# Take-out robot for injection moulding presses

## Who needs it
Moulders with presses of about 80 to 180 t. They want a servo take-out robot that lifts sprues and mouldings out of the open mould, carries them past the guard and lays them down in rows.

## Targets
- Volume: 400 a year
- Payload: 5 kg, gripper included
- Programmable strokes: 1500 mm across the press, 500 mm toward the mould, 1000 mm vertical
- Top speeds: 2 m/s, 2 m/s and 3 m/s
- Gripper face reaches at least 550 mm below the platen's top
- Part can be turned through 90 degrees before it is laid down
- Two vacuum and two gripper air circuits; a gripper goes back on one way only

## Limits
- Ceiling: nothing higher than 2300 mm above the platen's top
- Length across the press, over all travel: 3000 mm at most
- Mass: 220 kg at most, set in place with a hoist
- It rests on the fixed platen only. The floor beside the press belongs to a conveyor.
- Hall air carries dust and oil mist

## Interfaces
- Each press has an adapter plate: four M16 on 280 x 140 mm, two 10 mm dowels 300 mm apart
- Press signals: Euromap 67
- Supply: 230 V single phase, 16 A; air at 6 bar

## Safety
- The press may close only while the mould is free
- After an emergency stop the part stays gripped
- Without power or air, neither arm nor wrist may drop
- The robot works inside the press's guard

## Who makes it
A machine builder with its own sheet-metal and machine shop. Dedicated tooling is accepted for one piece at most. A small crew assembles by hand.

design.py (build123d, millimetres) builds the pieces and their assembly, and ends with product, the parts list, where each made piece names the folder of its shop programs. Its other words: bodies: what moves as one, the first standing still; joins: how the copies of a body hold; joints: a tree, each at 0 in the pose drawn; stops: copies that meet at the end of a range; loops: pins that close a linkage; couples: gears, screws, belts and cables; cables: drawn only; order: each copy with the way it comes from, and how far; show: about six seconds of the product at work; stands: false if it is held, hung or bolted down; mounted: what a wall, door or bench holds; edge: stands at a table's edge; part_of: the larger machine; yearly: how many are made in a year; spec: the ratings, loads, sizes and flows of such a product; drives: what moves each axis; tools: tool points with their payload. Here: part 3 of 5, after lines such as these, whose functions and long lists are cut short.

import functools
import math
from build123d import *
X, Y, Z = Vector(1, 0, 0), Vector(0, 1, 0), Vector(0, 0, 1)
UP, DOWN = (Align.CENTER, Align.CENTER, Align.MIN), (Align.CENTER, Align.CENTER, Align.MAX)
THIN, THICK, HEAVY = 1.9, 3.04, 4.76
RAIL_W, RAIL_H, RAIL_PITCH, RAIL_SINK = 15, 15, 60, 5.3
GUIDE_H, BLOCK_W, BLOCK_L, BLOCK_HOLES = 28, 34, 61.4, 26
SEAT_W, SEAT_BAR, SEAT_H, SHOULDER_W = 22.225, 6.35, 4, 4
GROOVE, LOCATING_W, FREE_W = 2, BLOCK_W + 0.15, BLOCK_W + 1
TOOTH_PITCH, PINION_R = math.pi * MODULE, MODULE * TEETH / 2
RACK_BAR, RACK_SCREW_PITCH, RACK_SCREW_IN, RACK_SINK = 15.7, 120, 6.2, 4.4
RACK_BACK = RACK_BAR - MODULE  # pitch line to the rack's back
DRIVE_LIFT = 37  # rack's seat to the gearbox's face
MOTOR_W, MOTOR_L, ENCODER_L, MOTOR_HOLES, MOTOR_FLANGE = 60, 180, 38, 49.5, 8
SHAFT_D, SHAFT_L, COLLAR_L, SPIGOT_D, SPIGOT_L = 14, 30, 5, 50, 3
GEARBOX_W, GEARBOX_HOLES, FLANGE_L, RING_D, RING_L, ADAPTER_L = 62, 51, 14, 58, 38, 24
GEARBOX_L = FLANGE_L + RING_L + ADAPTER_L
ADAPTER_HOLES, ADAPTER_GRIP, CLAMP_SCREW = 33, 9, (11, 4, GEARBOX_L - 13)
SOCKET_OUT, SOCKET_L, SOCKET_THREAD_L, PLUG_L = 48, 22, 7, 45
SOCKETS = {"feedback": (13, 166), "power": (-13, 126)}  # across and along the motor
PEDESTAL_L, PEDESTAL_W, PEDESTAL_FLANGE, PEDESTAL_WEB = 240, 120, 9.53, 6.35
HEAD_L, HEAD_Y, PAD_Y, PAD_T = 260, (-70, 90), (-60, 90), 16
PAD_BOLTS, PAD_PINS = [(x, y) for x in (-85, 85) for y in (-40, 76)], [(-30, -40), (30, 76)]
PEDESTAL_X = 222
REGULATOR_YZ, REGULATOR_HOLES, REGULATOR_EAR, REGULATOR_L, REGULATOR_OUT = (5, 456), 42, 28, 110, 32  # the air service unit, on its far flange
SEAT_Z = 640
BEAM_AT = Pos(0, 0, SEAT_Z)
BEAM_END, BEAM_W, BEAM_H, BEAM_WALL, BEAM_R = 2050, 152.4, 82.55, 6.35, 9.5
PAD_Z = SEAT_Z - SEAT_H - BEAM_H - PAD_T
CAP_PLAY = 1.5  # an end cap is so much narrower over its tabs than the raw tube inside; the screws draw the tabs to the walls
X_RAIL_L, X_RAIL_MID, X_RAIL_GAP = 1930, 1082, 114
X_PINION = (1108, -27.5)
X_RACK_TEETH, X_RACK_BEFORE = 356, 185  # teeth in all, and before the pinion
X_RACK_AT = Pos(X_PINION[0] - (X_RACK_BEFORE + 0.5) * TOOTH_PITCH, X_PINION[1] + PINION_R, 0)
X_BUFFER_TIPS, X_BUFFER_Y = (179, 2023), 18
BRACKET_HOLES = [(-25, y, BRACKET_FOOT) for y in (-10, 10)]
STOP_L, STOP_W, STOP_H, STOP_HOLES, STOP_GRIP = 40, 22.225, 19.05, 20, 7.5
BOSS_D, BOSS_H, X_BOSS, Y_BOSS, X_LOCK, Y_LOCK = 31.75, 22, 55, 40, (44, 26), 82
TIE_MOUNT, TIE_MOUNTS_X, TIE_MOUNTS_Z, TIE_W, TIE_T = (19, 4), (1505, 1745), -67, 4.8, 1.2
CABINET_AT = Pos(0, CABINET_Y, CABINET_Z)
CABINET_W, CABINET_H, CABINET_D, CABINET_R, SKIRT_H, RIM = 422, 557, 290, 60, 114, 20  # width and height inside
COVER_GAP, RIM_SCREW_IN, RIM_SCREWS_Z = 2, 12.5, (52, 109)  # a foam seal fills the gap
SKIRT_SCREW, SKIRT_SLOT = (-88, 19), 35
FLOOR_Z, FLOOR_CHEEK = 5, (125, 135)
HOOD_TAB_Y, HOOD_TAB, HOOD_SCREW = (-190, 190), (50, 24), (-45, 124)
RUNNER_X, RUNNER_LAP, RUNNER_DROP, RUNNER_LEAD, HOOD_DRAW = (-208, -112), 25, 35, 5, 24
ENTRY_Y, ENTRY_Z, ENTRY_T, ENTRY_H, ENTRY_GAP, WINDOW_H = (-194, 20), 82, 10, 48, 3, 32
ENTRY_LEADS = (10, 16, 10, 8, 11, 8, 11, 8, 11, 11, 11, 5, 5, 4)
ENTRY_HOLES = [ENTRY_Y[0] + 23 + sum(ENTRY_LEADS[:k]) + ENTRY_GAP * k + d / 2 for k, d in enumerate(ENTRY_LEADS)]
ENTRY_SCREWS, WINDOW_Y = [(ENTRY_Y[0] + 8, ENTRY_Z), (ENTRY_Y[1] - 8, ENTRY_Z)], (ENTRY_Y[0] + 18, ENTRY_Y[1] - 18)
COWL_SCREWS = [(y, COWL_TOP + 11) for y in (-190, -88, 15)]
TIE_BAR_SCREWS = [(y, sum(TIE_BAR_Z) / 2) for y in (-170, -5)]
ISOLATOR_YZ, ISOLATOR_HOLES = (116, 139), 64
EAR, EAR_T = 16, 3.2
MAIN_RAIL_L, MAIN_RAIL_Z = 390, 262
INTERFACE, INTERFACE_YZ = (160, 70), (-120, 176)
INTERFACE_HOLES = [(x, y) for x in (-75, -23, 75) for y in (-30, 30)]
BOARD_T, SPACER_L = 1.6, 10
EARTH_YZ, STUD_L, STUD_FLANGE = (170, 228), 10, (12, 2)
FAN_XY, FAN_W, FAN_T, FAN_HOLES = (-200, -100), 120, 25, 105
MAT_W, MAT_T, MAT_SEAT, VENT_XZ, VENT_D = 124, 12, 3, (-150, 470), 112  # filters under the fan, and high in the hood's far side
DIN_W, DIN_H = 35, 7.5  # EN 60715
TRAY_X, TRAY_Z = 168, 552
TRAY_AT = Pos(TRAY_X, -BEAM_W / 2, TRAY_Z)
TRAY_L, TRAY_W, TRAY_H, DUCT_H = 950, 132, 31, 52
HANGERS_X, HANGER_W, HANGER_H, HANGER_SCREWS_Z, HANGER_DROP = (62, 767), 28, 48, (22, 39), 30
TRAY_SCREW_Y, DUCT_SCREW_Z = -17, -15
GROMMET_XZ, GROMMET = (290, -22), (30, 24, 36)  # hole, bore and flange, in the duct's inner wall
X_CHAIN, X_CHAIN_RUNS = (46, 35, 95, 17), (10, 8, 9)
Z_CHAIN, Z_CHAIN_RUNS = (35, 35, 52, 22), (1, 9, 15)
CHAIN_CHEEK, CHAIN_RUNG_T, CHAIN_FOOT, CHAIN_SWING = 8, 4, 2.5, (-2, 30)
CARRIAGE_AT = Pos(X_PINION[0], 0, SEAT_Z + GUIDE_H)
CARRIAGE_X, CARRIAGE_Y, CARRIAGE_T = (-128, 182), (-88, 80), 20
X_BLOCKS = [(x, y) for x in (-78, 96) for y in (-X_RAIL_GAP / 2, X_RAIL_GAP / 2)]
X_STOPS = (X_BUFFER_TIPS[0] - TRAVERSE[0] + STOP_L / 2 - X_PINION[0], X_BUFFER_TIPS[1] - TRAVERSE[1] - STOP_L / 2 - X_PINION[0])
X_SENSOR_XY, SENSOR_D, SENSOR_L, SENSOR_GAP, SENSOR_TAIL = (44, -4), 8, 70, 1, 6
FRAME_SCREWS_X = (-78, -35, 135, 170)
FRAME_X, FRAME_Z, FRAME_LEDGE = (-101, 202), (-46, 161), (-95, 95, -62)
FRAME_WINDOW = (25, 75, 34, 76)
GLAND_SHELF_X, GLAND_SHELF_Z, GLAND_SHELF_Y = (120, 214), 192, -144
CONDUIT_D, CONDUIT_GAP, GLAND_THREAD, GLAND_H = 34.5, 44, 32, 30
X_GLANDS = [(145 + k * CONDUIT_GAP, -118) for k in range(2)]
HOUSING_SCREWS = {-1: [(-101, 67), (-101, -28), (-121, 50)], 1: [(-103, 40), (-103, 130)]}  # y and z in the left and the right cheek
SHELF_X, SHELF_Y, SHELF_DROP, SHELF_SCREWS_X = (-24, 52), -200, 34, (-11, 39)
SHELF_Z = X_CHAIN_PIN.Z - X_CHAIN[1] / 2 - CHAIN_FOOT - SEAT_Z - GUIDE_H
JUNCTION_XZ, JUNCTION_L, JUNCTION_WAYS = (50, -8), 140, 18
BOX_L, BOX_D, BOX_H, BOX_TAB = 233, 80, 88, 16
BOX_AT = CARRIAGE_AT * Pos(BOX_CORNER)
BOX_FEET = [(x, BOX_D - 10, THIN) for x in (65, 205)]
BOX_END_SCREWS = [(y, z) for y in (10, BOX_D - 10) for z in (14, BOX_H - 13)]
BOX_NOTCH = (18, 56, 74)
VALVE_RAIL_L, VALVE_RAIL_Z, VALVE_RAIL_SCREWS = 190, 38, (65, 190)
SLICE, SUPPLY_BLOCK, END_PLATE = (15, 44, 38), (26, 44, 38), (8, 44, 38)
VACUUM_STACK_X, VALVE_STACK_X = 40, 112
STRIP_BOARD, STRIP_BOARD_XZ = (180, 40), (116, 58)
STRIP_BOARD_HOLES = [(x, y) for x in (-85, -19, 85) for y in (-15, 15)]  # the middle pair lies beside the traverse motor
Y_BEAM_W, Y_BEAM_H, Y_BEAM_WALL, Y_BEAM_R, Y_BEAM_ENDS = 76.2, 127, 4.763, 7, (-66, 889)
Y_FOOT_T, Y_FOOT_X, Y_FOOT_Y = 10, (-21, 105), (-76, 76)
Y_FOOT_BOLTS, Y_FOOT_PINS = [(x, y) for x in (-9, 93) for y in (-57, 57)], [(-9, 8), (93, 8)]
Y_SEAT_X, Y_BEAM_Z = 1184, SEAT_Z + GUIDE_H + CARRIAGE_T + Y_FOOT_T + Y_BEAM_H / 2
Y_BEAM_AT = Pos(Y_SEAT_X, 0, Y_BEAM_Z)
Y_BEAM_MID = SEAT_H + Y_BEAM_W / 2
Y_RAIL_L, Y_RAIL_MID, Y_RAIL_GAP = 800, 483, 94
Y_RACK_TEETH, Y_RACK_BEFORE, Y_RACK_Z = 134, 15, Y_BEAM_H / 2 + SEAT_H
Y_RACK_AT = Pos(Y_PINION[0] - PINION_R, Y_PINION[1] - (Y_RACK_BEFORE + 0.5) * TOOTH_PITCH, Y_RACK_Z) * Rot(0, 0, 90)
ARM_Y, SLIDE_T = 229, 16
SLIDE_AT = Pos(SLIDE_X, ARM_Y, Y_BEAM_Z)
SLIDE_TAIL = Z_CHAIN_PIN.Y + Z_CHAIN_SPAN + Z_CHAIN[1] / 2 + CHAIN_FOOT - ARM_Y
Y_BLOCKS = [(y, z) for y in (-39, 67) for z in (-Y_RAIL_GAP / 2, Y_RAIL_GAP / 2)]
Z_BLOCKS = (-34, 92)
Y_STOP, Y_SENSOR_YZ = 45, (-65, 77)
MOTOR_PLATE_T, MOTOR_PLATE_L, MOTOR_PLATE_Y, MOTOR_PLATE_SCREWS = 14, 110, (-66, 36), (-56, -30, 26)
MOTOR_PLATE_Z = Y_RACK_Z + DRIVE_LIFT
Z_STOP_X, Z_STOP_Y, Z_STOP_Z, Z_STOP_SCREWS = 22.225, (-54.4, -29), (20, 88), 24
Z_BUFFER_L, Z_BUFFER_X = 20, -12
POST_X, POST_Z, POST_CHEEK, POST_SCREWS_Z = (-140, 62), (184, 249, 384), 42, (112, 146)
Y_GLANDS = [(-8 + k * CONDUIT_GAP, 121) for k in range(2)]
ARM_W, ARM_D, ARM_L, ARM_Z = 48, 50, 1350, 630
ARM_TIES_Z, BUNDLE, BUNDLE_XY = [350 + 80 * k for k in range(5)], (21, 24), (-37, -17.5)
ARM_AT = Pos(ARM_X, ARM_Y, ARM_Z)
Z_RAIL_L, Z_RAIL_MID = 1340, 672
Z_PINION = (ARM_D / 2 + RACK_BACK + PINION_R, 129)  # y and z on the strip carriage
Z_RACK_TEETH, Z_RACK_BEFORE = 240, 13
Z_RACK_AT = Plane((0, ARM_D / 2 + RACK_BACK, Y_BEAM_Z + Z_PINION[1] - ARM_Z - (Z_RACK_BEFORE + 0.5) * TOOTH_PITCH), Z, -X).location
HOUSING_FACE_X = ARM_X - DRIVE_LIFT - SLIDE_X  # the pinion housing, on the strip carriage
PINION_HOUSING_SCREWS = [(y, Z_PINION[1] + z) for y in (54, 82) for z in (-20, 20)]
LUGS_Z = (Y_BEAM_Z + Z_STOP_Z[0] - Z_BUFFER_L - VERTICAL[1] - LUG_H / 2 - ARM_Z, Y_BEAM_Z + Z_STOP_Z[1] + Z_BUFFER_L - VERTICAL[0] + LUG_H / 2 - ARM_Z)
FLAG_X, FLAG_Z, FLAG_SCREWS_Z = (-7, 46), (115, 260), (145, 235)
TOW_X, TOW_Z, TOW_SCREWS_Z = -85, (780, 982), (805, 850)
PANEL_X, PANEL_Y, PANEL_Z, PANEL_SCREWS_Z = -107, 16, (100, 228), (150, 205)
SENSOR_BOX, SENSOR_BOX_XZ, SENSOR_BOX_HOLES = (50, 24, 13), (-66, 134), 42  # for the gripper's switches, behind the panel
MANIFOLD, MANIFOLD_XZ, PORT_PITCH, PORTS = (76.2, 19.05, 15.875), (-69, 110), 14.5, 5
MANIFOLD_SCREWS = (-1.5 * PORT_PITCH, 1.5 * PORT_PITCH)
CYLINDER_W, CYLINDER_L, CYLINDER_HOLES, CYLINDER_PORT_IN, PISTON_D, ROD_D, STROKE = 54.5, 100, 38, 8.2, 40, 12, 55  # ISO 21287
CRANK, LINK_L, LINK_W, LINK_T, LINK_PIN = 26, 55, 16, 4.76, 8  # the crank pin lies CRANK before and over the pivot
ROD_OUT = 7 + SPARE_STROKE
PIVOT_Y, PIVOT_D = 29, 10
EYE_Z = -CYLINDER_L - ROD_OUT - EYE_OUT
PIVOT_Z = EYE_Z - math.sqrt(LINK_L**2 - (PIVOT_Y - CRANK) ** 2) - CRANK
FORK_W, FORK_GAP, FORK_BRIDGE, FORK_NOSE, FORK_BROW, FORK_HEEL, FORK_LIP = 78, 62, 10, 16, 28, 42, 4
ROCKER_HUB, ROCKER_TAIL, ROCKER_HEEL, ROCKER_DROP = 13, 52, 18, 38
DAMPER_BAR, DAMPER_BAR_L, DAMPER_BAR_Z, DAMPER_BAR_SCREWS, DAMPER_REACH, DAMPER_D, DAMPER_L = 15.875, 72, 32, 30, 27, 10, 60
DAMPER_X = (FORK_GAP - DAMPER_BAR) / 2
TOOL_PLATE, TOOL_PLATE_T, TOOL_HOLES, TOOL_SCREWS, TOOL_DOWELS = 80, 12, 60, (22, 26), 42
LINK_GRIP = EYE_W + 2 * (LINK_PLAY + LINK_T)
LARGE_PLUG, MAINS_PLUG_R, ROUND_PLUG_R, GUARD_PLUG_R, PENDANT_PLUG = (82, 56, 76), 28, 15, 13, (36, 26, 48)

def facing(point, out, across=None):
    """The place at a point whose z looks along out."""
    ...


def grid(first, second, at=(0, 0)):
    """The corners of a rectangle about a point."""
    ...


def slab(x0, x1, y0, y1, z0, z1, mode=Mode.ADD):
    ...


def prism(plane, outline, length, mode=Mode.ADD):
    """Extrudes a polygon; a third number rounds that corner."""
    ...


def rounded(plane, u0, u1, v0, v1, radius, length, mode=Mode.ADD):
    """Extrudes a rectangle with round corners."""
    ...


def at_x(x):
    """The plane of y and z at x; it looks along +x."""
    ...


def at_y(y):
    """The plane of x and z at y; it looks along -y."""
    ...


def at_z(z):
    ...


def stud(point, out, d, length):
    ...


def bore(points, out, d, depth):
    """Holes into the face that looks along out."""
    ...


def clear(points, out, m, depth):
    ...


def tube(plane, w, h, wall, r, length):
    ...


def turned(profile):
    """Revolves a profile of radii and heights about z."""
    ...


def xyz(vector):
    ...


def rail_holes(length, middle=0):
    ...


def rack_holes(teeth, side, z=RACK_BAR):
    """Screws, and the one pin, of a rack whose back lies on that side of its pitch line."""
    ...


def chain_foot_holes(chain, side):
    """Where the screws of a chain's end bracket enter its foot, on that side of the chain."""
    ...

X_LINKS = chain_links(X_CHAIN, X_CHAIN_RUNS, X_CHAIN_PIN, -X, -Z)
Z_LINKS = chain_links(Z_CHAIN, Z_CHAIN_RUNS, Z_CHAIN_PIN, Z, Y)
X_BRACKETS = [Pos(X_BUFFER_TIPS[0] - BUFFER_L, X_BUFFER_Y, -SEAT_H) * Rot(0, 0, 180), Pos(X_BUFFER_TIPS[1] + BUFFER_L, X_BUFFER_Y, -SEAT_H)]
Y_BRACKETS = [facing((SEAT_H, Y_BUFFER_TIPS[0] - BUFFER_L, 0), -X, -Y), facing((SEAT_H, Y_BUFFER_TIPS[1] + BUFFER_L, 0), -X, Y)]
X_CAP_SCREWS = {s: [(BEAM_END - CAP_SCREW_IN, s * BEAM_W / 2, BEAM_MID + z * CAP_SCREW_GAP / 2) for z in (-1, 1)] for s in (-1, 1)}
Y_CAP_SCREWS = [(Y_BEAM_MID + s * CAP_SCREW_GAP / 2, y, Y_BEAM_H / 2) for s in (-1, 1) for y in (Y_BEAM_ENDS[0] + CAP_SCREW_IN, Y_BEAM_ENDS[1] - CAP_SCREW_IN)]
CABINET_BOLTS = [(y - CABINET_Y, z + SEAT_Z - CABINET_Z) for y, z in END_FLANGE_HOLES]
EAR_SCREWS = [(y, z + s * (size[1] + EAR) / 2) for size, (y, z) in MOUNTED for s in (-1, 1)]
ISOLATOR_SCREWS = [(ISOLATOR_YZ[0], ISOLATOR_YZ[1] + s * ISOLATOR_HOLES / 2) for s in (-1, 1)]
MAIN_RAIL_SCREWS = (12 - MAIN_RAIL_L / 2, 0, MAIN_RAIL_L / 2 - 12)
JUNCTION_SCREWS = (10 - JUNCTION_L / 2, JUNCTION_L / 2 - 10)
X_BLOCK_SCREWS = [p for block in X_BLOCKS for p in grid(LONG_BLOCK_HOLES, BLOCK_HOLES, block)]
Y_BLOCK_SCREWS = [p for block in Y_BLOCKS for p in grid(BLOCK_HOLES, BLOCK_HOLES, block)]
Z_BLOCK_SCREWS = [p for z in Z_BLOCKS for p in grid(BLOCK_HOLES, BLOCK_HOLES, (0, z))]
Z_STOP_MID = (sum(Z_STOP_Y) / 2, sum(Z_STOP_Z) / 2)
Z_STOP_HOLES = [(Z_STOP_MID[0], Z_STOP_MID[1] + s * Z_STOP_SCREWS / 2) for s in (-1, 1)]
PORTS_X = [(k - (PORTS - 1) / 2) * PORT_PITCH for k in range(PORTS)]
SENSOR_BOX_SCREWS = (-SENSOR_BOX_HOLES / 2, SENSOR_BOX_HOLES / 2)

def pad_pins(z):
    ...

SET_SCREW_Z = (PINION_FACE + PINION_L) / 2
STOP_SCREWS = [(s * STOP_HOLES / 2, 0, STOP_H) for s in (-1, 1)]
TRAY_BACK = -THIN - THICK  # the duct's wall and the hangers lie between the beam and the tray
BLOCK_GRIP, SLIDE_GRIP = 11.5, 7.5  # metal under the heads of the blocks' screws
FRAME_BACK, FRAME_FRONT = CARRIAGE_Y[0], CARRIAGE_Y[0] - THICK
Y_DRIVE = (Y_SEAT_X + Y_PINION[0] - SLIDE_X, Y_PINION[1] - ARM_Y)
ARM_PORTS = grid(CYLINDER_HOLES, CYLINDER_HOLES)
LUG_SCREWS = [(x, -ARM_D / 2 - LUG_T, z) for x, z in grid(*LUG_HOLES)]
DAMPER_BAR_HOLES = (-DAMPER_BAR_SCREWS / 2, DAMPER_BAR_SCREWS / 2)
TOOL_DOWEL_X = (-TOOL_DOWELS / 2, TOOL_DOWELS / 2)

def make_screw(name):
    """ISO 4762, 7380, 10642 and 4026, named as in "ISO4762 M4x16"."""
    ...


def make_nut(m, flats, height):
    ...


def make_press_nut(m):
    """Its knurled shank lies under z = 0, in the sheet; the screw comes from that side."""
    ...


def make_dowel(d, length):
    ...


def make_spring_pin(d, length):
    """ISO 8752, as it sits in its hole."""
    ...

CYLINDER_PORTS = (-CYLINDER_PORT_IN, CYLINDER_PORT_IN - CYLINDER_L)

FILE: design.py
# ---------------------------------------------------------------- bought: chains and conduit fittings


@functools.cache
def make_chain_link(chain, eye=True, pin=True, foot=0):
    """From the eye at the origin to the pin one pitch along x; it bends toward +z. An end bracket lacks one, and has a foot on that side."""
    pitch, height, width, rung = chain
    h, disc, half = height / 2, 12, CHAIN_CHEEK / 2
    wedge = h * math.tan(math.radians(CHAIN_SWING[1] / 2)) + 0.3
    with BuildPart() as link:
        for s in (-1, 1):
            outer, seam, inner = s * width / 2, s * (width / 2 - half), s * (width / 2 - CHAIN_CHEEK)
            heel = [(wedge, h), (0.3, 0), (0.6, -h)] if pin else [(h + 1, h), (h + 1, 5), (0.3, 5), (0.3, -5), (h + 1, -5), (h + 1, -h)]  # the fixed end pivots both ways
            prism(at_y(max(outer, inner)), [*heel, (pitch - 0.6, -h), (pitch - 0.3, 0), (pitch - wedge, h)], CHAIN_CHEEK)
            if eye:
                stud((0, outer, 0), Y * -s, 2 * disc, half - 0.15)
                bore([(0, inner, 0)], Y * -s, 2 * disc + 0.6, half + 0.15)
                bore([(0, outer, 0)], Y * s, 10.1, half)
            if pin:
                stud((pitch, inner, 0), Y * s, 2 * disc, half - 0.15)
                bore([(pitch, outer, 0)], Y * s, 2 * disc + 0.6, half + 0.15)
                stud((pitch, inner, 0), Y * s, 10, CHAIN_CHEEK - 0.5)
        if foot:
            slab(pitch / 2 - 11, pitch / 2 + 11, half - width / 2, width / 2 - half, foot * (h - CHAIN_RUNG_T), foot * (h + CHAIN_FOOT))
            clear(chain_foot_holes(chain, foot), Z * -foot, 4, CHAIN_RUNG_T + CHAIN_FOOT)
        else:
            for s in (-1, 1):
                slab((pitch - rung) / 2, (pitch + rung) / 2, half - width / 2, width / 2 - half, s * (h - CHAIN_RUNG_T), s * h)
    return link.part


@functools.cache
def make_gland():
    with BuildPart() as gland:
        turned([(13.5, -11), (GLAND_THREAD / 2, -11), (GLAND_THREAD / 2, 0), (20, 0), (20, GLAND_H - 3), (19, GLAND_H), (CONDUIT_D / 2, GLAND_H), (CONDUIT_D / 2, 6), (13.5, 6)])
    return gland.part


CLAMP_T, CLAMP_L = 30, 28
CLAMP_SCREWS = [(0, CLAMP_T / 2, z) for z in (-7, 7)]


@functools.cache
def make_twin_clamp():
    with BuildPart() as clamp:
        with BuildSketch(at_z(-CLAMP_L / 2)):
            with GridLocations(CONDUIT_GAP, 0, 2, 1):
                Circle(CONDUIT_D / 2 + 4)
            Rectangle(CONDUIT_GAP, CLAMP_T)
            with GridLocations(CONDUIT_GAP, 0, 2, 1):
                Circle(CONDUIT_D / 2, mode=Mode.SUBTRACT)
        extrude(amount=CLAMP_L)
        chamfer(clamp.edges().filter_by(GeomType.CIRCLE).filter_by(lambda edge: edge.is_closed), 1)  # no edge chafes the conduits
        bore(CLAMP_SCREWS, Y, 4, CLAMP_T)
    return clamp.part


@functools.cache
def make_tie_mount():
    w, h = TIE_MOUNT
    with BuildPart() as mount:
        rounded(Plane.XY, -w / 2, w / 2, -w / 2, w / 2, 2, h / 2)
        Box(w / 2, w / 2, h, align=UP)
        slab(-TIE_W / 2, TIE_W / 2, -w, w, h / 2, h / 2 + TIE_T, Mode.SUBTRACT)
    return mount.part


@functools.cache
def make_cable_tie():
    """Round the lines on the arm, about the arm's axis; tie and adhesive mount are one solid"""
    (w, d), (x, y), pad = BUNDLE, BUNDLE_XY, TIE_MOUNT[0]
    with BuildPart() as tie:
        tube(Plane((x, y, -TIE_W / 2)), w + 2 * TIE_T, d + 2 * TIE_T, TIE_T, 4, TIE_W)
        slab(x + w / 2 + TIE_T / 2, -ARM_W / 2, 3 - ARM_D / 2, 3 - ARM_D / 2 + pad, -pad / 2, pad / 2)
        slab(x - w / 2 - 5, x - w / 2 - TIE_T / 2, y - 3, y + 3, -3.5, 3.5)  # its head
    return tie.part


def make_grommet():
    """The sheet lies from z = 0 to THIN."""
    hole, inside, flange = (d / 2 for d in GROMMET)
    with BuildPart() as ring:
        turned([(inside, -2), (flange, -2), (flange, 0), (hole, 0), (hole, THIN), (flange, THIN), (flange, THIN + 2), (inside, THIN + 2)])
    return ring.part


def make_rim_seal():
    """Between the rim of the cabinet's back and the covers, as it is pressed."""
    side = CABINET_W / 2
    half = [(side + THIN, 0), (side + THIN, CABINET_H + THIN), (0, CABINET_H + THIN), (0, CABINET_H), (side, CABINET_H), (side, 0)]
    with BuildPart() as seal:
        prism(at_x(-RIM - COVER_GAP), half, COVER_GAP)
        mirror(about=Plane.XZ)
    return seal.part


@functools.cache
def make_corner_seal():
    """Fills the slit where the rims of the cabinet's back meet; y = 0 and z = 0 are the slit's middle."""
    with BuildPart() as bead:
        slab(-RIM, -THICK, -THICK / 2, THICK / 2, -THICK, THICK)
    return bead.part


@functools.cache
def make_air_filter():
    """z = 0 lies on the sheet; frame, mat and louvres are one solid"""
    half, corners = MAT_W / 2, [(x, y, MAT_T) for x, y in grid(FAN_HOLES, FAN_HOLES)]
    with BuildPart() as frame:
        rounded(Plane.XY, -half, half, -half, half, 5, MAT_T)
        with BuildSketch(at_z(MAT_T)), GridLocations(0, 10, 1, 9):
            Rectangle(MAT_W - 14, 7)
        extrude(amount=-5, mode=Mode.SUBTRACT)
        clear(corners, Z, 4, MAT_T)
        bore(corners, Z, 9, MAT_T - MAT_SEAT)
    return frame.part


def make_edge_guard():
    """Lines the window in the carriage's frame."""
    x0, x1, z0, z1 = FRAME_WINDOW
    with BuildPart() as guard:
        for y, t, lip in ((FRAME_BACK + 2, 2, 3), (FRAME_BACK, THICK, 0), (FRAME_FRONT, 2, 3)):
            rounded(at_y(y), x0 - lip, x1 + lip, z0 - lip, z1 + lip, 10 + lip, t)
        rounded(at_y(FRAME_BACK + 2), x0 + 2, x1 - 2, z0 + 2, z1 - 2, 8, THICK + 4, Mode.SUBTRACT)
    return guard.part


def make_notch_guard():
    """Lines the notch in the valve box's lid."""
    y0, y1, high = BOX_NOTCH

    def arch(x, t, grow, mode=Mode.ADD):
        prism(at_x(x), [(y0 - grow, 0), (y1 + grow, 0), (y1 + grow, high + grow, 8 + grow), (y0 - grow, high + grow, 8 + grow)], t, mode)

    with BuildPart() as guard:
        for x, t, lip in ((BOX_L - THIN - 1.5, 1.5, 1.8), (BOX_L - THIN, THIN, 0), (BOX_L, 1.5, 1.8)):
            arch(x, t, lip)
        arch(BOX_L - THIN - 1.5, THIN + 3, -1.5, Mode.SUBTRACT)
    return guard.part


def make_cable_entry():
    """Shuts the window in the cabinet's back; frame and inserts are one solid"""
    with BuildPart() as frame:
        rounded(at_x(-THICK - ENTRY_T), *ENTRY_Y, ENTRY_Z - ENTRY_H / 2, ENTRY_Z + ENTRY_H / 2, 4, ENTRY_T)
        for y, d in zip(ENTRY_HOLES, ENTRY_LEADS):
            bore([(-THICK, y, ENTRY_Z)], X, d, ENTRY_T)
        clear([(-THICK, y, z) for y, z in ENTRY_SCREWS], X, 4, ENTRY_T)
    return frame.part


# ---------------------------------------------------------------- bought: electrics and air


@functools.cache
def make_din_rail(length, holes):
    half = [(13.5, 0), (13.5, DIN_H - 1), (DIN_W / 2, DIN_H - 1), (DIN_W / 2, DIN_H), (12.5, DIN_H), (12.5, 1)]
    with BuildPart() as rail:
        prism(at_x(-length / 2), half + [(-y, z) for y, z in reversed(half)], length)
        clear([(x, 0, 1) for x in holes], Z, 4, 1)
    return rail.part

@functools.cache
def make_din_module(width, height, depth, nose=0, ports=0):
    """It clips on a DIN rail that lies along x; z = 0 is the rail's seat. nose: how far its middle stands out."""
    lip, top = DIN_W / 2, DIN_H + depth
    half = [(lip + 0.05, DIN_H), (lip + 0.05, DIN_H - 1.05), (lip - 0.6, DIN_H - 1.05), (lip + 0.05, DIN_H - 3), (lip + 2, DIN_H - 3), (lip + 2, DIN_H), (height / 2, DIN_H)]
    half += [(height / 2, top - nose), (0.27 * height, top - nose), (0.27 * height, top)] if nose else [(height / 2, top - 2), (height / 2 - 2, top)]
    with BuildPart() as module:
        prism(at_x(0.1 - width / 2), half + [(-y, z) for y, z in reversed(half)], width - 0.2)
        for k in range(ports):  # push-in ports on top
            bore([(0, height / 2, DIN_H + 10 + 14 * k)], Y, 8 if width > SLICE[0] else 6, 8)
        if nose:  # the terminals' screws
            count = max(int(width // 12), 1)
            bore([((k - (count - 1) / 2) * width / count, s * 0.39 * height, top - nose) for k in range(count) for s in (-1, 1)], Z, min(6, width - 2), 4)
    return module.part


@functools.cache
def make_panel_unit(size, fins=0, plugs=0):
    """A cased unit with a mounting ear above and below; z = 0 is the panel."""
    width, height, depth = size
    with BuildPart() as unit:
        Box(width, height, depth, align=UP)
        slab(-10, 10, -height / 2 - EAR, height / 2 + EAR, 0, EAR_T)
        clear([(0, s * (height + EAR) / 2, EAR_T) for s in (-1, 1)], Z, 4, EAR_T)
        for k in range(fins):
            slab(width / 2 - 8, width / 2, -height / 2, height / 2, 6 + 8 * k, 11 + 8 * k, Mode.SUBTRACT)
        for k in range(plugs):
            y = (k + 0.5) * height / plugs - height / 2
            slab(-0.3 * width, 0.3 * width, y - 0.3 * height / plugs, y + 0.3 * height / plugs, depth, depth + 10)
    return unit.part


def make_isolator():
    """z = 0 is the cabinet's back; its square shaft reaches the handle on the hood."""
    with BuildPart() as switch:
        Box(45, ISOLATOR_HOLES - EAR, 60, align=UP)
        Box(20, ISOLATOR_HOLES + EAR - 2, EAR_T, align=UP)
        Box(6, 6, CABINET_D - THICK - 4, align=UP)
        clear([(0, s * ISOLATOR_HOLES / 2, EAR_T) for s in (-1, 1)], Z, 4, EAR_T)
    return switch.part


def make_isolator_handle():
    with BuildPart() as handle:
        turned([(0, -16), (11, -16), (11, 0), (24, 0), (24, 7), (21, 12), (0, 12)])
        rounded(at_z(12), -5, 5, -22, 22, 4, 14)
        slab(-3.05, 3.05, -3.05, 3.05, -16, 0, Mode.SUBTRACT)
    return handle.part


def make_fan():
    half = FAN_W / 2
    with BuildPart() as fan:
        rounded(Plane.XY, -half, half, -half, half, 6, FAN_T)
        bore([(0, 0, FAN_T)], Z, FAN_W - 4.4, FAN_T)
        bore([(x, y, FAN_T) for x, y in grid(FAN_HOLES, FAN_HOLES)], Z, 4.3, FAN_T)
        Cylinder(21, FAN_T - 2, align=UP)
        Box(FAN_W - 2, 5, 3, align=UP)
        Box(5, FAN_W - 2, 3, align=UP)
        with PolarLocations(37, 7), Locations(Location((0, 0, 14), (35, 0, 0))):
            Box(36, 24, 1.2)
    return fan.part


REGULATOR_IN, REGULATOR_ON = (facing((s * (REGULATOR_L / 2 - 9), 0, REGULATOR_OUT + 16), Z) for s in (1, -1))
PRESSURE_SWITCH = facing((-36, 40, REGULATOR_OUT), Y)


def make_regulator():
    """Shut-off valve, filter and regulator with bowl and gauge, and pressure switch; z = 0 is its bracket's seat, y is up."""
    out, half = REGULATOR_OUT, REGULATOR_L / 2
    with BuildPart() as unit:
        slab(-REGULATOR_HOLES / 2 - 7, REGULATOR_HOLES / 2 + 7, -8, 36, 0, EAR_T)
        slab(-20, 20, -16, 16, EAR_T, out + 20)
        slab(-half, half, -14, 14, out - 16, out + 16)
        stud((0, 16, out), Y, 28, 26)
        stud((0, -16, out), -Y, 34, 58)
        stud((0, 0, out + 20), Z, 40, 18)
        stud((38, 14, out), Y, 18, 14)
        slab(34, 42, 28, 38, out - 16, out + 16)  # the shut-off's lever, with an eye for a padlock
        bore([(42, 33, out + 10)], X, 6, 8)
        stud(PRESSURE_SWITCH.position, -Y, 14, 26)
        clear([(s * REGULATOR_HOLES / 2, REGULATOR_EAR, EAR_T) for s in (-1, 1)], Z, 5, EAR_T)
    return unit.part


def make_lead_plug(width, height, length):
    """The hood of a heavy-duty plug; the lead leaves at z = 0, the contacts lie toward +z."""
    with BuildPart() as plug:
        Cylinder(0.36 * height, 20, align=UP)
        rounded(at_z(20), -width / 2, width / 2, -height / 2, height / 2, 6, length)
    return plug.part


def make_mains_plug():
    """The lead leaves at z = 0."""
    with BuildPart() as plug:
        turned([(0, 0), (12, 0), (16, 22), (24, 40), (24, 84), (MAINS_PLUG_R, 84), (MAINS_PLUG_R, 90), (21.5, 90), (21.5, 126), (19.5, 126), (19.5, 92), (0, 92)])
    return plug.part


def make_guard_plug():
    with BuildPart() as plug:
        turned([(0, 0), (10, 0), (10, 14), (12, 16), (12, 48), (GUARD_PLUG_R, 48), (GUARD_PLUG_R, 66), (0, 66)])
    return plug.part


def make_round_plug():
    """The lead leaves at z = 0."""
    with BuildPart() as plug:
        turned([(0, 0), (9, 0), (11, 4), (11, 22), (8, 22), (8, 28), (13, 34), (13, 72), (ROUND_PLUG_R, 72), (ROUND_PLUG_R, 90), (0, 90)])
    return plug.part


@functools.cache
def make_air_coupling():
    with BuildPart() as coupling:
        turned([(3, 0), (6.5, 0), (6.5, 14), (8, 15), (8, 30), (6.5, 31), (6.5, 45), (3, 45)])
    return coupling.part


# ---------------------------------------------------------------- places

PEDESTAL_AT = Pos(PEDESTAL_X, 0, 0)
HOOD_AT = CABINET_AT * Pos(0, 0, SKIRT_H)
Y_FOOT_AT = Pos(Y_SEAT_X, 0, SEAT_Z + GUIDE_H + CARRIAGE_T)
FORK_AT = ARM_AT * Pos(0, 0, -CYLINDER_L)
ROCKER_AT = ARM_AT * Pos(0, PIVOT_Y, PIVOT_Z)
TOOL_AT = ROCKER_AT * Pos(0, -PIVOT_Y, -ROCKER_DROP - TOOL_PLATE_T)
PIN_AT = ROCKER_AT * facing((-FORK_W / 2, 0, 0), X, Y)
EYE, CRANK_PIN = (ARM_AT * Pos(0, 0, EYE_Z)).position, (ROCKER_AT * Pos(0, -CRANK, CRANK)).position
MANIFOLD_AT = ARM_AT * Pos(MANIFOLD_XZ[0], PANEL_Y, MANIFOLD_XZ[1])
# Each rail's shoulder lies toward its +y: on the traverse beam toward the cable side, which leaves room for the pinion, on the strip beam toward the other rail
X_RAILS = [BEAM_AT * facing((X_RAIL_MID, s * X_RAIL_GAP / 2, 0), Z, -X) for s in (-1, 1)]
Y_RAILS = [Y_BEAM_AT * facing((0, Y_RAIL_MID, s * Y_RAIL_GAP / 2), -X, Y * s) for s in (-1, 1)]
Z_RAIL = ARM_AT * facing((ARM_W / 2, 0, Z_RAIL_MID), X, Z)
# The blocks' nipples point away from each carriage's middle
LONG_BLOCKS = [BEAM_AT * facing((X_PINION[0] + x, y, 0), Z, X * x) for x, y in X_BLOCKS]
BLOCKS = [Y_BEAM_AT * facing((0, ARM_Y + y, z), -X, Y * y) for y, z in Y_BLOCKS] + [SLIDE_AT * facing((GROOVE - GUIDE_H, 0, z), X, Z * z) for z in Z_BLOCKS]
BOSSES = [BEAM_AT * Pos(X_BOSS, 0, -SEAT_H), Y_BEAM_AT * Pos(Y_BEAM_MID, Y_BOSS, Y_BEAM_H / 2)]
RACKS = {"frame": (BEAM_AT * X_RACK_AT, X_RACK_TEETH, 1), "carriage": (Y_BEAM_AT * Y_RACK_AT, Y_RACK_TEETH, 1), "arm": (ARM_AT * Z_RACK_AT, Z_RACK_TEETH, -1)}
BRACKETS = [BEAM_AT * place for place in X_BRACKETS] + [Y_BEAM_AT * place for place in Y_BRACKETS]
STOPS = [CARRIAGE_AT * facing((x, X_BUFFER_Y, -GROOVE), -Z, X) for x in X_STOPS] + [SLIDE_AT * facing((SLIDE_T, Y_STOP, 0), X, Y)]
# Each drive: the gearbox's face with the sockets along x, the body that carries it, and the turn from the sockets to the rack
DRIVES = {
    "traverse": (BEAM_AT * Pos(*X_PINION, DRIVE_LIFT), "carriage", 90),
    "strip": (SLIDE_AT * facing((*Y_DRIVE, MOTOR_PLATE_Z), Z, -Y), "slide", -90),
    "vertical": (SLIDE_AT * facing((HOUSING_FACE_X, *Z_PINION), -X, Z), "slide", -90),
}
GEARBOXES = [place for place, _, _ in DRIVES.values()]
MOTORS = [place * Pos(0, 0, GEARBOX_L) for place in GEARBOXES]
SHAFTS = [place * Rot(0, 0, turn) for place, _, turn in DRIVES.values()]
PINIONS = [place * Pos(0, 0, -COLLAR_L - SHAFT_L) for place in SHAFTS]
PLUGS = {kind: [motor * Pos(SOCKET_OUT, y, z - SOCKET_L) for motor in MOTORS] for kind, (y, z) in SOCKETS.items()}
# Each reference switch: its face, and how far behind that its lock nut bears
SENSORS = [
    (CARRIAGE_AT * facing((*X_SENSOR_XY, RACK_BAR + SENSOR_GAP - GUIDE_H), Z, -Y), CARRIAGE_T + GUIDE_H - RACK_BAR - SENSOR_GAP),
    (SLIDE_AT * facing((Y_DRIVE[0] - PINION_R - RACK_BACK - SENSOR_GAP, *Y_SENSOR_YZ), -X, Z), Y_DRIVE[0] - PINION_R - RACK_BACK - SENSOR_GAP),
    (SLIDE_AT * facing((Z_BUFFER_X, -ARM_D / 2 - THIN - SENSOR_GAP, Z_STOP_MID[1]), -Y, Z), -ARM_D / 2 - THIN - SENSOR_GAP - Z_STOP_Y[0]),
]
SWITCH_PLUGS = [place * Pos(0, 0, SENSOR_L - SENSOR_TAIL) for place, _ in SENSORS]
GLANDS = [CARRIAGE_AT * Pos(x, y, GLAND_SHELF_Z) for x, y in X_GLANDS] + [SLIDE_AT * Pos(x, y, POST_Z[1]) for x, y in Y_GLANDS]
FITTINGS = [MANIFOLD_AT * facing((x, -MANIFOLD[1] / 2, s * MANIFOLD[2] / 2), Z * s) for s in (1, -1) for x in PORTS_X]
FLOW_CONTROLS = [ARM_AT * facing((-CYLINDER_W / 2, 0, z), -X, -Y) for z in CYLINDER_PORTS]
SWITCHES = [ARM_AT * Pos(CYLINDER_W / 2 - 4.5, y, z) for y, z in ((-6, -34), (6, 30 - CYLINDER_L))]
SENSOR_BOX_AT = ARM_AT * facing((SENSOR_BOX_XZ[0], PANEL_Y + THICK, SENSOR_BOX_XZ[1]), Y, -X)
DAMPER_BAR_AT = ROCKER_AT * Pos(DAMPER_X, 0, DAMPER_BAR_Z)
DAMPERS = [ROCKER_AT * Pos(DAMPER_X, s * DAMPER_REACH, ROCKER_HUB) for s in (-1, 1)]
LINK_PINS = [facing(pin - X * LINK_GRIP / 2, X, Y) for pin in (EYE, CRANK_PIN)]


def on_back(y, z):
    """On the inside of the cabinet's back, with y up."""
    return CABINET_AT * facing((-THICK, y, z), -X, -Y)


def row(rail, start, widths):
    """Modules side by side on a DIN rail."""
    return [rail * Pos(start + sum(widths[:k]) + width / 2, 0, 0) for k, width in enumerate(widths)]


HANDLE_AT = CABINET_AT * facing((-CABINET_D, *ISOLATOR_YZ), -X, -Y)
# Inside the back, the floor, the skirt and the hood
EARTH_STUDS = [on_back(*EARTH_YZ)] + [CABINET_AT * facing(*stud) for stud in (((-100, 150, FLOOR_Z + THIN), Z), ((THIN - CABINET_D, 100, 70), X), ((-150, CABINET_W / 2, EARTH_YZ[1]), -Y))]
INTERFACE_AT = on_back(*INTERFACE_YZ) * Pos(0, 0, SPACER_L)
MAIN_RAIL_AT = on_back(0, MAIN_RAIL_Z)
JUNCTION_AT = CARRIAGE_AT * facing((JUNCTION_XZ[0], FRAME_FRONT, JUNCTION_XZ[1]), -Y, X)
REGULATOR_AT = PEDESTAL_AT * facing((PEDESTAL_L / 2, *REGULATOR_YZ), X, Y)
GROMMET_AT = TRAY_AT * facing((GROMMET_XZ[0], 0, GROMMET_XZ[1]), -Y, X)
AIR_FILTERS = [CABINET_AT * facing((*FAN_XY, FLOOR_Z), -Z, X), CABINET_AT * facing((VENT_XZ[0], CABINET_W / 2 + THIN, VENT_XZ[1]), Y, X)]
RUNNERS = [HOOD_AT * facing((sum(RUNNER_X) / 2, s * CABINET_W / 2, 0), Z, X * s) for s in (-1, 1)]
VALVE_RAIL_MID = sum(VALVE_RAIL_SCREWS) / 2
VALVE_RAIL_AT = BOX_AT * facing((VALVE_RAIL_MID, THIN, VALVE_RAIL_Z), Y, -X)
STRIP_BOARD_AT = BOX_AT * facing((STRIP_BOARD_XZ[0], BOX_D - THIN - SPACER_L, STRIP_BOARD_XZ[1]), -Y, X)
SUPPLY, RELAY, CONTACTOR, BREAKER, TERMINAL = (60, 80, 110), (22.5, 80, 105), (45, 70, 80), (36, 80, 68), (6.2, 50, 36)
FUSE = (8.2, 62, 50)
MAIN_ROW = row(MAIN_RAIL_AT, -155, [size[0] for size in (BREAKER, CONTACTOR, *[RELAY] * 3, SUPPLY, *[TERMINAL] * 10, *[FUSE] * 5)])
(BREAKER_AT, CONTACTOR_AT, *RELAYS, SUPPLY_AT), EARTH_TERMINALS, FUSES = MAIN_ROW[:6], MAIN_ROW[6:12], MAIN_ROW[16:]
JUNCTION = row(JUNCTION_AT, -JUNCTION_WAYS * TERMINAL[0] / 2, [TERMINAL[0]] * JUNCTION_WAYS)
TERMINALS = MAIN_ROW[12:16] + JUNCTION
VACUUM_STACK = row(VALVE_RAIL_AT, VALVE_RAIL_MID - VACUUM_STACK_X - SUPPLY_BLOCK[0] - 2 * SLICE[0], [SLICE[0]] * 2 + [SUPPLY_BLOCK[0]])
VALVE_STACK = row(VALVE_RAIL_AT, VALVE_RAIL_MID - VALVE_STACK_X - SUPPLY_BLOCK[0] - 3 * SLICE[0], [SLICE[0]] * 3 + [SUPPLY_BLOCK[0]])


# The course of the two conduits, and the clamps on them
ARCH = {
    "carriage": [[(1262, -117, 925), (1313, -110, 1050), (1354, -90, 1149)], [(1307, -117, 925), (1354, -110, 1034), (1402, -90, 1147)]],
    "slide": [[(1282, 180, 1412), (1245, 240, 1350), (1223, 285, 1257), (1195, 320, 1160), (1143, 348, 1075)], [(1320, 180, 1396), (1287, 240, 1337), (1266, 285, 1247), (1239, 320, 1156), (1187, 348, 1075)]],
}
CROWN = [[(1394, -55, 1252), (1400, 0, 1348), (1368, 60, 1415)], [(1446, -55, 1252), (1456, 0, 1347), (1420, 60, 1415)]]


def clamp_at(body, k):
    left, right = (Vector(path[k]) for path in ARCH[body])
    along = Vector(ARCH[body][0][k + 1]) - Vector(ARCH[body][0][k - 1])
    across = (right - left).normalized()
    return facing((left + right) / 2, along - across * along.dot(across), across)


CLAMPS = [clamp_at("carriage", 1) * Rot(0, 0, 180), clamp_at("slide", 2)]


# ---------------------------------------------------------------- fasteners, by what they hold


def on(datum, points, out=Z):
    """Fasteners that bear at these points of a piece, with their heads toward out."""
    return [datum * facing(p, out) for p in points]


def level_on(datum, holes, z, out=Z):
    return on(datum, [(x, y, z) for x, y in holes], out)


def square_on(datum, first, second, z, out=Z):
    return level_on(datum, grid(first, second), z, out)


def rail_screws(rails, length):
    return [place for rail in rails for place in on(rail, [(x, 0, RAIL_H - RAIL_SINK) for x in rail_holes(length)])]


def chain_screws(end, chain, side):
    return on(end, chain_foot_holes(chain, side), Z * -side)


SIDE = CABINET_W / 2
# All screws of the guides, racks, drives, stops and wrist are set in medium threadlocker, which has no solid
FASTENERS = {  # piece, body, places
    "pad pins": ("Dowel 8x24", "frame", on(PEDESTAL_AT, pad_pins(PAD_Z - 14))),
    "pad": ("Cap screw M12x30", "frame", level_on(PEDESTAL_AT, PAD_BOLTS, PAD_Z - PAD_T, -Z)),
    "regulator": ("Button screw M5x12", "frame", level_on(REGULATOR_AT, [(s * REGULATOR_HOLES / 2, REGULATOR_EAR) for s in (-1, 1)], EAR_T)),
    "traverse rails": ("Cap screw M4x20", "frame", rail_screws(X_RAILS, X_RAIL_L)),
    "traverse cap": ("Countersunk screw M4x12", "frame", [place for s, points in X_CAP_SCREWS.items() for place in on(BEAM_AT, points, Y * s)]),
    "traverse buffers": ("Countersunk screw M8x16", "frame", [place for bracket in BRACKETS[:2] for place in on(bracket, BRACKET_HOLES)]),
    "cabinet": ("Cap screw M8x12", "frame", on(CABINET_AT, [(-THICK, y, z) for y, z in CABINET_BOLTS], -X)),
    "units": ("Button screw M4x10", "frame", on(CABINET_AT, [(-THICK - EAR_T, y, z) for y, z in EAR_SCREWS + ISOLATOR_SCREWS], -X)),
    "main rail": ("Button screw M4x8", "frame", on(MAIN_RAIL_AT, [(y, 0, 1) for y in MAIN_RAIL_SCREWS])),
    "cable entry": ("Button screw M4x16", "frame", on(CABINET_AT, [(-THICK - ENTRY_T, y, z) for y, z in ENTRY_SCREWS], -X)),
    "earth": ("Nut M4", "frame", [stud * Pos(0, 0, STUD_FLANGE[1]) for stud in EARTH_STUDS]),  # the lead's ring and toothed washer under each are left out
    "interface spacers": ("Spacer M3x10", "frame", level_on(INTERFACE_AT, INTERFACE_HOLES, -SPACER_L)),
    "interface behind": ("Button screw M3x6", "frame", level_on(INTERFACE_AT, INTERFACE_HOLES, -SPACER_L - THICK, -Z)),
    "interface": ("Button screw M3x6", "frame", level_on(INTERFACE_AT, INTERFACE_HOLES, BOARD_T)),
    "fan": ("Cap screw M4x35", "frame", square_on(AIR_FILTERS[0], FAN_HOLES, FAN_HOLES, MAT_SEAT)),
    "fan nuts": ("Nut M4", "frame", square_on(CABINET_AT * Pos(*FAN_XY), FAN_HOLES, FAN_HOLES, FLOOR_Z + THIN + FAN_T)),
    "vent": ("Button screw M4x10", "frame", square_on(AIR_FILTERS[1], FAN_HOLES, FAN_HOLES, MAT_SEAT)),
    "floor": ("Button screw M4x8", "frame", [place for s in (-1, 1) for place in on(CABINET_AT, [(-RIM_SCREW_IN, s * (SIDE + THICK), z) for z in RIM_SCREWS_Z], Y * s)]),
    "skirt": ("Button screw M4x8", "frame", [CABINET_AT * facing((SKIRT_SCREW[0], s * (SIDE + THIN), SKIRT_SCREW[1]), Y * s) for s in (-1, 1)] + on(CABINET_AT, [(-CABINET_D, 0, SKIRT_SCREW[1])], -X)),
    "hood": ("Button screw M4x10", "frame", on(CABINET_AT, [(-RIM_SCREW_IN, y, CABINET_H + THICK) for y in HOOD_TAB_Y])),
    "hood side": ("Button screw M4x8", "frame", on(CABINET_AT, [(HOOD_SCREW[0], SIDE + THIN, HOOD_SCREW[1])], Y)),
    "cowl": ("Button screw M4x8", "frame", on(CABINET_AT, [(THIN, y, z) for y, z in COWL_SCREWS + TIE_BAR_SCREWS], X)),
    "hangers": ("Button screw M5x12", "frame", on(TRAY_AT, [(x, TRAY_BACK, HANGER_SCREWS_Z[1]) for x in HANGERS_X], -Y)),
    "duct": ("Button screw M5x10", "frame", on(TRAY_AT, [(x, -TRAY_W, DUCT_SCREW_Z) for x in HANGERS_X], -Y)),
    "tray": ("Button screw M4x8", "frame", on(TRAY_AT, [(x, TRAY_SCREW_Y, THIN) for x in HANGERS_X])),
    "tray side": ("Button screw M5x12", "frame", on(TRAY_AT, [(x, TRAY_BACK - THIN, HANGER_SCREWS_Z[0]) for x in HANGERS_X], -Y)),
    "traverse chain, fixed": ("Button screw M4x12", "frame", chain_screws(X_LINKS[-1], X_CHAIN, -1)),
    "traverse stops": ("Cap screw M8x25", "carriage", [place for stop in STOPS[:2] for place in level_on(stop, [p[:2] for p in STOP_SCREWS], -STOP_GRIP, -Z)]),
    "traverse blocks": ("Cap screw M4x16", "carriage", on(CARRIAGE_AT, [(x, y, BLOCK_GRIP) for x, y in X_BLOCK_SCREWS])),
    "strip pins": ("Dowel 6x20", "carriage", on(Y_FOOT_AT, [(x, y, -12) for x, y in Y_FOOT_PINS])),
    "strip foot": ("Cap screw M8x25", "carriage", on(Y_FOOT_AT, [(x, y, Y_FOOT_T) for x, y in Y_FOOT_BOLTS])),
    "strip rails": ("Cap screw M4x20", "carriage", rail_screws(Y_RAILS, Y_RAIL_L)),
    "strip caps": ("Countersunk screw M4x10", "carriage", on(Y_BEAM_AT, Y_CAP_SCREWS)),
    "strip buffers": ("Countersunk screw M8x16", "carriage", [place for bracket in BRACKETS[2:] for place in on(bracket, BRACKET_HOLES)]),
    "carriage frame": ("Button screw M6x12", "carriage", on(CARRIAGE_AT, [(x, FRAME_FRONT, CARRIAGE_T / 2) for x in FRAME_SCREWS_X], -Y)),
    "shelf": ("Button screw M5x10", "carriage", on(CARRIAGE_AT, [(x, FRAME_FRONT - THICK, SHELF_Z - SHELF_DROP + 10) for x in SHELF_SCREWS_X], -Y)),
    "junction": ("Button screw M4x8", "carriage", on(JUNCTION_AT, [(x, 0, 1) for x in JUNCTION_SCREWS])),
    "housing": ("Button screw M4x8", "carriage", [place for s, x in zip((-1, 1), FRAME_X) for place in on(CARRIAGE_AT, [(x + s * THIN, y, z) for y, z in HOUSING_SCREWS[s]], X * s)]),
    "traverse chain, moving": ("Button screw M4x12", "carriage", chain_screws(X_LINKS[0], X_CHAIN, 1)),
    "valve box": ("Button screw M4x8", "carriage", on(BOX_AT, BOX_FEET)),
    "valve rail": ("Button screw M4x8", "carriage", on(BOX_AT, [(x, 0, VALVE_RAIL_Z) for x in VALVE_RAIL_SCREWS], -Y)),
    "valve rail nuts": ("Nut M4", "carriage", on(BOX_AT, [(x, THIN + 1, VALVE_RAIL_Z) for x in VALVE_RAIL_SCREWS], Y)),
    "strip board spacers": ("Spacer M3x10", "carriage", level_on(STRIP_BOARD_AT, STRIP_BOARD_HOLES, 0, -Z)),
    "strip board": ("Button screw M3x6", "carriage", level_on(STRIP_BOARD_AT, STRIP_BOARD_HOLES, BOARD_T)),
    "strip board behind": ("Button screw M3x6", "carriage", level_on(STRIP_BOARD_AT, STRIP_BOARD_HOLES, -SPACER_L - THIN, -Z)),
    "valve lid": ("Button screw M4x8", "carriage", [place for x, s in ((0, -1), (BOX_L, 1)) for place in on(BOX_AT, [(x, y, z) for y, z in BOX_END_SCREWS], X * s)]),
    "vertical blocks": ("Cap screw M4x12", "slide", on(SLIDE_AT, [(GROOVE + SLIDE_GRIP, y, z) for y, z in Z_BLOCK_SCREWS], X)),
    "strip stop": ("Cap screw M8x25", "slide", level_on(STOPS[2], [p[:2] for p in STOP_SCREWS], -STOP_GRIP, -Z)),
    "pinion housing": ("Cap screw M6x30", "slide", on(SLIDE_AT, [(SLIDE_T, y, z) for y, z in PINION_HOUSING_SCREWS], X)),
    "motor plate": ("Cap screw M6x20", "slide", on(SLIDE_AT, [(7, y, MOTOR_PLATE_Z - MOTOR_PLATE_T / 2) for y in MOTOR_PLATE_SCREWS], -X)),
    "strip blocks": ("Cap screw M4x12", "slide", on(SLIDE_AT, [(SLIDE_T - GROOVE - SLIDE_GRIP, y, z) for y, z in Y_BLOCK_SCREWS], -X)),
    "arm stop": ("Cap screw M8x35", "slide", on(SLIDE_AT, [(-Z_STOP_X, *p) for p in Z_STOP_HOLES], -X)),
    "chain post": ("Button screw M6x16", "slide", on(SLIDE_AT, [(SLIDE_T / 2, SLIDE_TAIL + HEAVY, z) for z in POST_SCREWS_Z], Y)),
    "vertical chain, fixed": ("Button screw M4x12", "slide", chain_screws(Z_LINKS[-1], Z_CHAIN, -1)),
    "arm rail": ("Cap screw M4x16", "arm", rail_screws([Z_RAIL], Z_RAIL_L)),
    "arm cap": ("Button screw M5x12", "arm", on(ARM_AT, [(x, y, ARM_L + THICK) for x, y in ARM_PORTS[::3]])),
    "lugs": ("Cap screw M6x35", "arm", [place for z in LUGS_Z for place in on(ARM_AT * Pos(0, 0, z), LUG_SCREWS, -Y)]),
    "flag": ("Button screw M4x8", "arm", on(ARM_AT, [(0, -ARM_D / 2 - THIN, z) for z in FLAG_SCREWS_Z], -Y)),
    "arm brackets": ("Button screw M5x12", "arm", on(ARM_AT, [(-ARM_W / 2 - THICK, 0, z) for z in TOW_SCREWS_Z + PANEL_SCREWS_Z], -X)),
    "manifold": ("Button screw M4x10", "arm", on(MANIFOLD_AT, [(x, THICK, 0) for x in MANIFOLD_SCREWS], Y)),
    "sensor box": ("Button screw M3x16", "arm", on(SENSOR_BOX_AT, [(x, 0, SENSOR_BOX[2]) for x in SENSOR_BOX_SCREWS])),
    "vertical chain, moving": ("Button screw M4x12", "arm", chain_screws(Z_LINKS[0], Z_CHAIN, -1)),
    "wrist": ("Cap screw M5x120", "arm", square_on(FORK_AT, CYLINDER_HOLES, CYLINDER_HOLES, -FORK_BRIDGE, -Z)),
    "eye nut": ("Thin nut M8", "rod", on(ARM_AT, [(0, 0, -CYLINDER_L - ROD_OUT)], -Z)),
    "damper bar": ("Cap screw M8x20", "arm", on(ROCKER_AT, [(FORK_W / 2, y, DAMPER_BAR_Z) for y in DAMPER_BAR_HOLES], X)),
    "dampers": ("Lock nut M10x1", "arm", on(DAMPER_BAR_AT, [(0, s * DAMPER_REACH, DAMPER_BAR / 2) for s in (-1, 1)])),
    "tool pins": ("Dowel 6x20", "rocker", on(TOOL_AT, [(x, 0, TOOL_PLATE_T + 12) for x in TOOL_DOWEL_X], -Z)),
    "tool plate": ("Cap screw M5x16", "rocker", square_on(TOOL_AT, *TOOL_SCREWS, 6, -Z)),
}
for body, (place, teeth, side) in RACKS.items():
    FASTENERS[f"{body} rack"] = ("Cap screw M4x20", body, on(place, rack_holes(teeth, side, RACK_BAR - RACK_SINK)[0]))
    FASTENERS[f"{body} rack pin"] = ("Spring pin 4x24", body, on(place, rack_holes(teeth, side, RACK_BAR - 24)[1]))

for body, place in zip(("near clamp", "far clamp"), CLAMPS):
    FASTENERS[body] = ("Button screw M4x25", body, on(place, CLAMP_SCREWS, Y))
for (axis, (place, body, _)), pinion, (sensor, reach) in zip(DRIVES.items(), PINIONS, SENSORS):
    FASTENERS[f"{axis} pinion"] = ("Set screw M4x4", f"{axis} pinion", on(pinion, [(SHAFT_D / 2 + 2 + 4, 0, SET_SCREW_Z)], X))
    FASTENERS[f"{axis} clamp"] = ("Cap screw M4x12", f"{axis} rotor", on(place, [CLAMP_SCREW], Y))
    FASTENERS[f"{axis} gearbox"] = ("Cap screw M5x25", body, square_on(place, GEARBOX_HOLES, GEARBOX_HOLES, FLANGE_L))
    FASTENERS[f"{axis} adapter"] = ("Cap screw M4x16", body, square_on(place, ADAPTER_HOLES, ADAPTER_HOLES, FLANGE_L + RING_L + ADAPTER_GRIP))
    FASTENERS[f"{axis} motor"] = ("Cap screw M5x16", body, square_on(place, MOTOR_HOLES, MOTOR_HOLES, GEARBOX_L + MOTOR_FLANGE))
    FASTENERS[f"{axis} switch"] = ("Lock nut M8x1", body, [sensor * Pos(0, 0, reach)])

# Screws that end in sheet have press nuts: how far behind the head the nut stands, and the sheets that take them in turn
CHAIN_GRIP = CHAIN_RUNG_T + CHAIN_FOOT
IN_SHEET = {
    "traverse cap": (BEAM_WALL + CAP_PLAY / 2 + THIN, "Traverse cap"),
    "strip caps": (Y_BEAM_WALL + THIN, "Strip cap 1-2"),
    "units": (EAR_T + THICK, "Cabinet back"),
    "main rail": (1 + THICK, "Cabinet back"),
    "cable entry": (ENTRY_T + THICK, "Cabinet back"),
    "cowl": (THIN + THICK, "Cabinet back"),
    "vent": (MAT_SEAT + THIN, "Cabinet hood"),
    "floor": (THICK + THIN, "Cabinet floor"),
    "skirt": (2 * THIN, "Cabinet floor"),
    "hood side": (2 * THIN, "Cabinet floor"),
    "hood": (2 * THICK, "Hood tab 1-2"),
    "duct": (THIN + THICK, "Tray hanger 1-2"),
    "tray": (THIN + THICK, "Tray hanger 1-2"),
    "traverse chain, fixed": (CHAIN_GRIP + THIN, "Chain tray"),
    "traverse chain, moving": (CHAIN_GRIP + THICK, "Chain shelf"),
    "vertical chain, moving": (CHAIN_GRIP + THICK, "Tow bracket"),
    "shelf": (2 * THICK, "Carriage frame"),
    "junction": (1 + THICK, "Carriage frame"),
    "housing": (THIN + THICK, "Carriage frame"),
    "valve box": (THIN + THICK, "Carriage frame"),
    "valve lid": (2 * THIN, "Valve box"),
}
for job, (depth, _) in IN_SHEET.items():
    screw, body, places = FASTENERS[job]
    FASTENERS[f"{job} nuts"] = (f"Press nut {screw.split()[-1].partition('x')[0]}", body, [place * Pos(0, 0, -depth) * Rot(180, 0, 0) for place in places])

STANDARDS = {"Cap screw": "ISO4762", "Button screw": "ISO7380", "Countersunk screw": "ISO10642", "Set screw": "ISO4026", "Dowel": "ISO2338", "Nut": "ISO4032", "Thin nut": "ISO4035"}
NUTS = {"Nut M4": (4, 7, 3.2), "Thin nut M8": (8, 13, 4), "Lock nut M8x1": (8, 13, 4), "Lock nut M10x1": (10, 13, 4), "Spacer M3x10": (3, 5.5, SPACER_L)}


def standard(piece):
    kind, size = piece.rsplit(" ", 1)
    return f"{STANDARDS[kind]} {size}"


def fasteners(piece):
    """All copies of one kind of fastener."""
    if piece in NUTS:
        shape = make_nut(*NUTS[piece])
    elif piece.startswith("Press nut"):
        shape = make_press_nut(int(piece[-1]))
    elif piece.startswith("Dowel"):
        shape = make_dowel(*map(int, piece.split()[1].split("x")))
    elif piece.startswith("Spring pin"):
        shape = make_spring_pin(*map(int, piece.split()[2].split("x")))
    else:
        shape = make_screw(standard(piece))
    return [place * shape for kind, _, places in FASTENERS.values() if kind == piece for place in places]


# ---------------------------------------------------------------- cables, tubes and conduits
# 230 V, 16 A: mains plug > isolator > breaker > filter > contactor > the three amplifiers (5.5 A each, 17 A peak), whose linked DC buses share
#     the braking resistor; behind the filter it also feeds the power supply.
# Earth: mains lead > the isolator's earth terminal > the back's stud > floor, skirt, hood and the six earth terminals > filter, power supply,
#     amplifiers, braking resistor, controller and 0 V. The beam is bolted to the back on bare metal; each motor's earth core earths its carriage.
# 24 V, 10 A, from the power supply to five fuse terminals, with 0 V on the terminals beside them: 4 A controller (1.3 A); 4 A safety relays,
#     contactor coil, the amplifiers' logic and the brake; 1 A interface board and zone switch; 0.5 A fan (0.2 A); 2 A the grey control cable
#     (18 x 0.34 mm2), for the junction, the reference switches and the connection strip (0.3 A).
# Traverse, strip and vertical motor: amplifiers 1, 2 and 3; an orange cable each (4 x 1.5 mm2, and 2 x 0.75 for the vertical brake, 0.5 A),
#     and a green one for the encoder (5 V, 0.2 A, from the amplifier). Without mains or enable, each amplifier shorts its motor and so brakes it.
# Two ejectors, two gripper valves, the wrist valve's two coils, two vacuum switches, two cylinder switches and the gripper's two switches (sensor
#     box): connection strip > junction > control cable > controller. Three reference switches: junction > control cable > controller.
#     The pressure switch and the conveyor's lead end on the controller. Every switch's lead has three cores: 24 V, 0 V and its signal.
# Three two-channel safety relays. 1: the press's gates (Euromap 67, ZA3/ZC3 and ZA4/ZC4) in series with the switch on the orange guard lead.
#     2: the press's emergency stop (ZA1/ZC1, ZA2/ZC2). 3: the stop button of the pendant, a unit of its own; it also stops the press (A1/C1, A2/C2).
#     Their instant contacts, in series, make the controller brake the axes and take the 24 V from the wrist's coils. Their delayed contacts, in
#     series, drop the amplifiers' safe torque off inputs and the contactor 0.5 s later, and the brake closes. Ejectors and grippers keep their hold.
# The braking resistor's thermal switch lies in the contactor's coil lead.
# The press may close (A3/C3) only while the arm's flag or the zone switch, and the controller as well, each hold a relay on the interface board.
# Air, 6 bar: blue hose > duct > service unit on the pedestal > traverse chain > supply blocks > slices > five tool lines and two wrist lines.
#     With both coils off, or without air, the wrist's valve vents its lines, and the check valves on the cylinder hold it where it is.
# Each lead is one line, whatever its cores, and ends at the face of its terminal or socket

ORANGE, GREEN, LIGHT, DARK, AZURE, NAVY, EARTH = "#e8803a plastic", "#7fae4a plastic", "#a9adb3 plastic", "black rubber", "#3fa0e6 plastic", "#3a6fd0 plastic", "#b9c431 plastic"
DUCT_FLOOR, DUCT_END = TRAY_Z - DUCT_H + THIN, TRAY_X + TRAY_L


def via(body, *points):
    """Points of a cable on one body; a pair is a point and its direction."""
    return [(body, *(map(Vector, p) if len(tuple(p)) == 2 else (Vector(p), None))) for p in points]


def start(body, place, *points):
    """It leaves a place along that place's z."""
    return via(body, (place.position, place.z_axis.direction), *points)


def back(route):
    return [(body, point, way and -way) for body, point, way in reversed(route)]


def cable(d, finish, route):
    """Where no direction is given, it runs from the point before to the point after."""
    legs = [(b[1] - a[1]).normalized() for a, b in zip(route, route[1:])]
    ways = [way or before + after for (_, _, way), before, after in zip(route, legs[:1] + legs, legs + legs[-1:])]
    return {"d": d, "finish": finish, "through": [[body, xyz(point), xyz(way.normalized())] for (body, point, _), way in zip(route, ways)]}


def in_chain(axis, lane):
    """From the fixed end to the moving end, in a lane given across and inward."""
    links, (pitch, *_), head, tail = (X_LINKS, X_CHAIN, "carriage", "frame") if axis == "traverse" else (Z_LINKS, Z_CHAIN, "arm", "slide")
    carriers = [head, *(f"{axis} link {k}" for k in range(1, len(links) - 1)), tail]
    return back([(body, (link * Pos(pitch / 2, *lane)).position, link.x_axis.direction) for body, link in zip(carriers, links)])
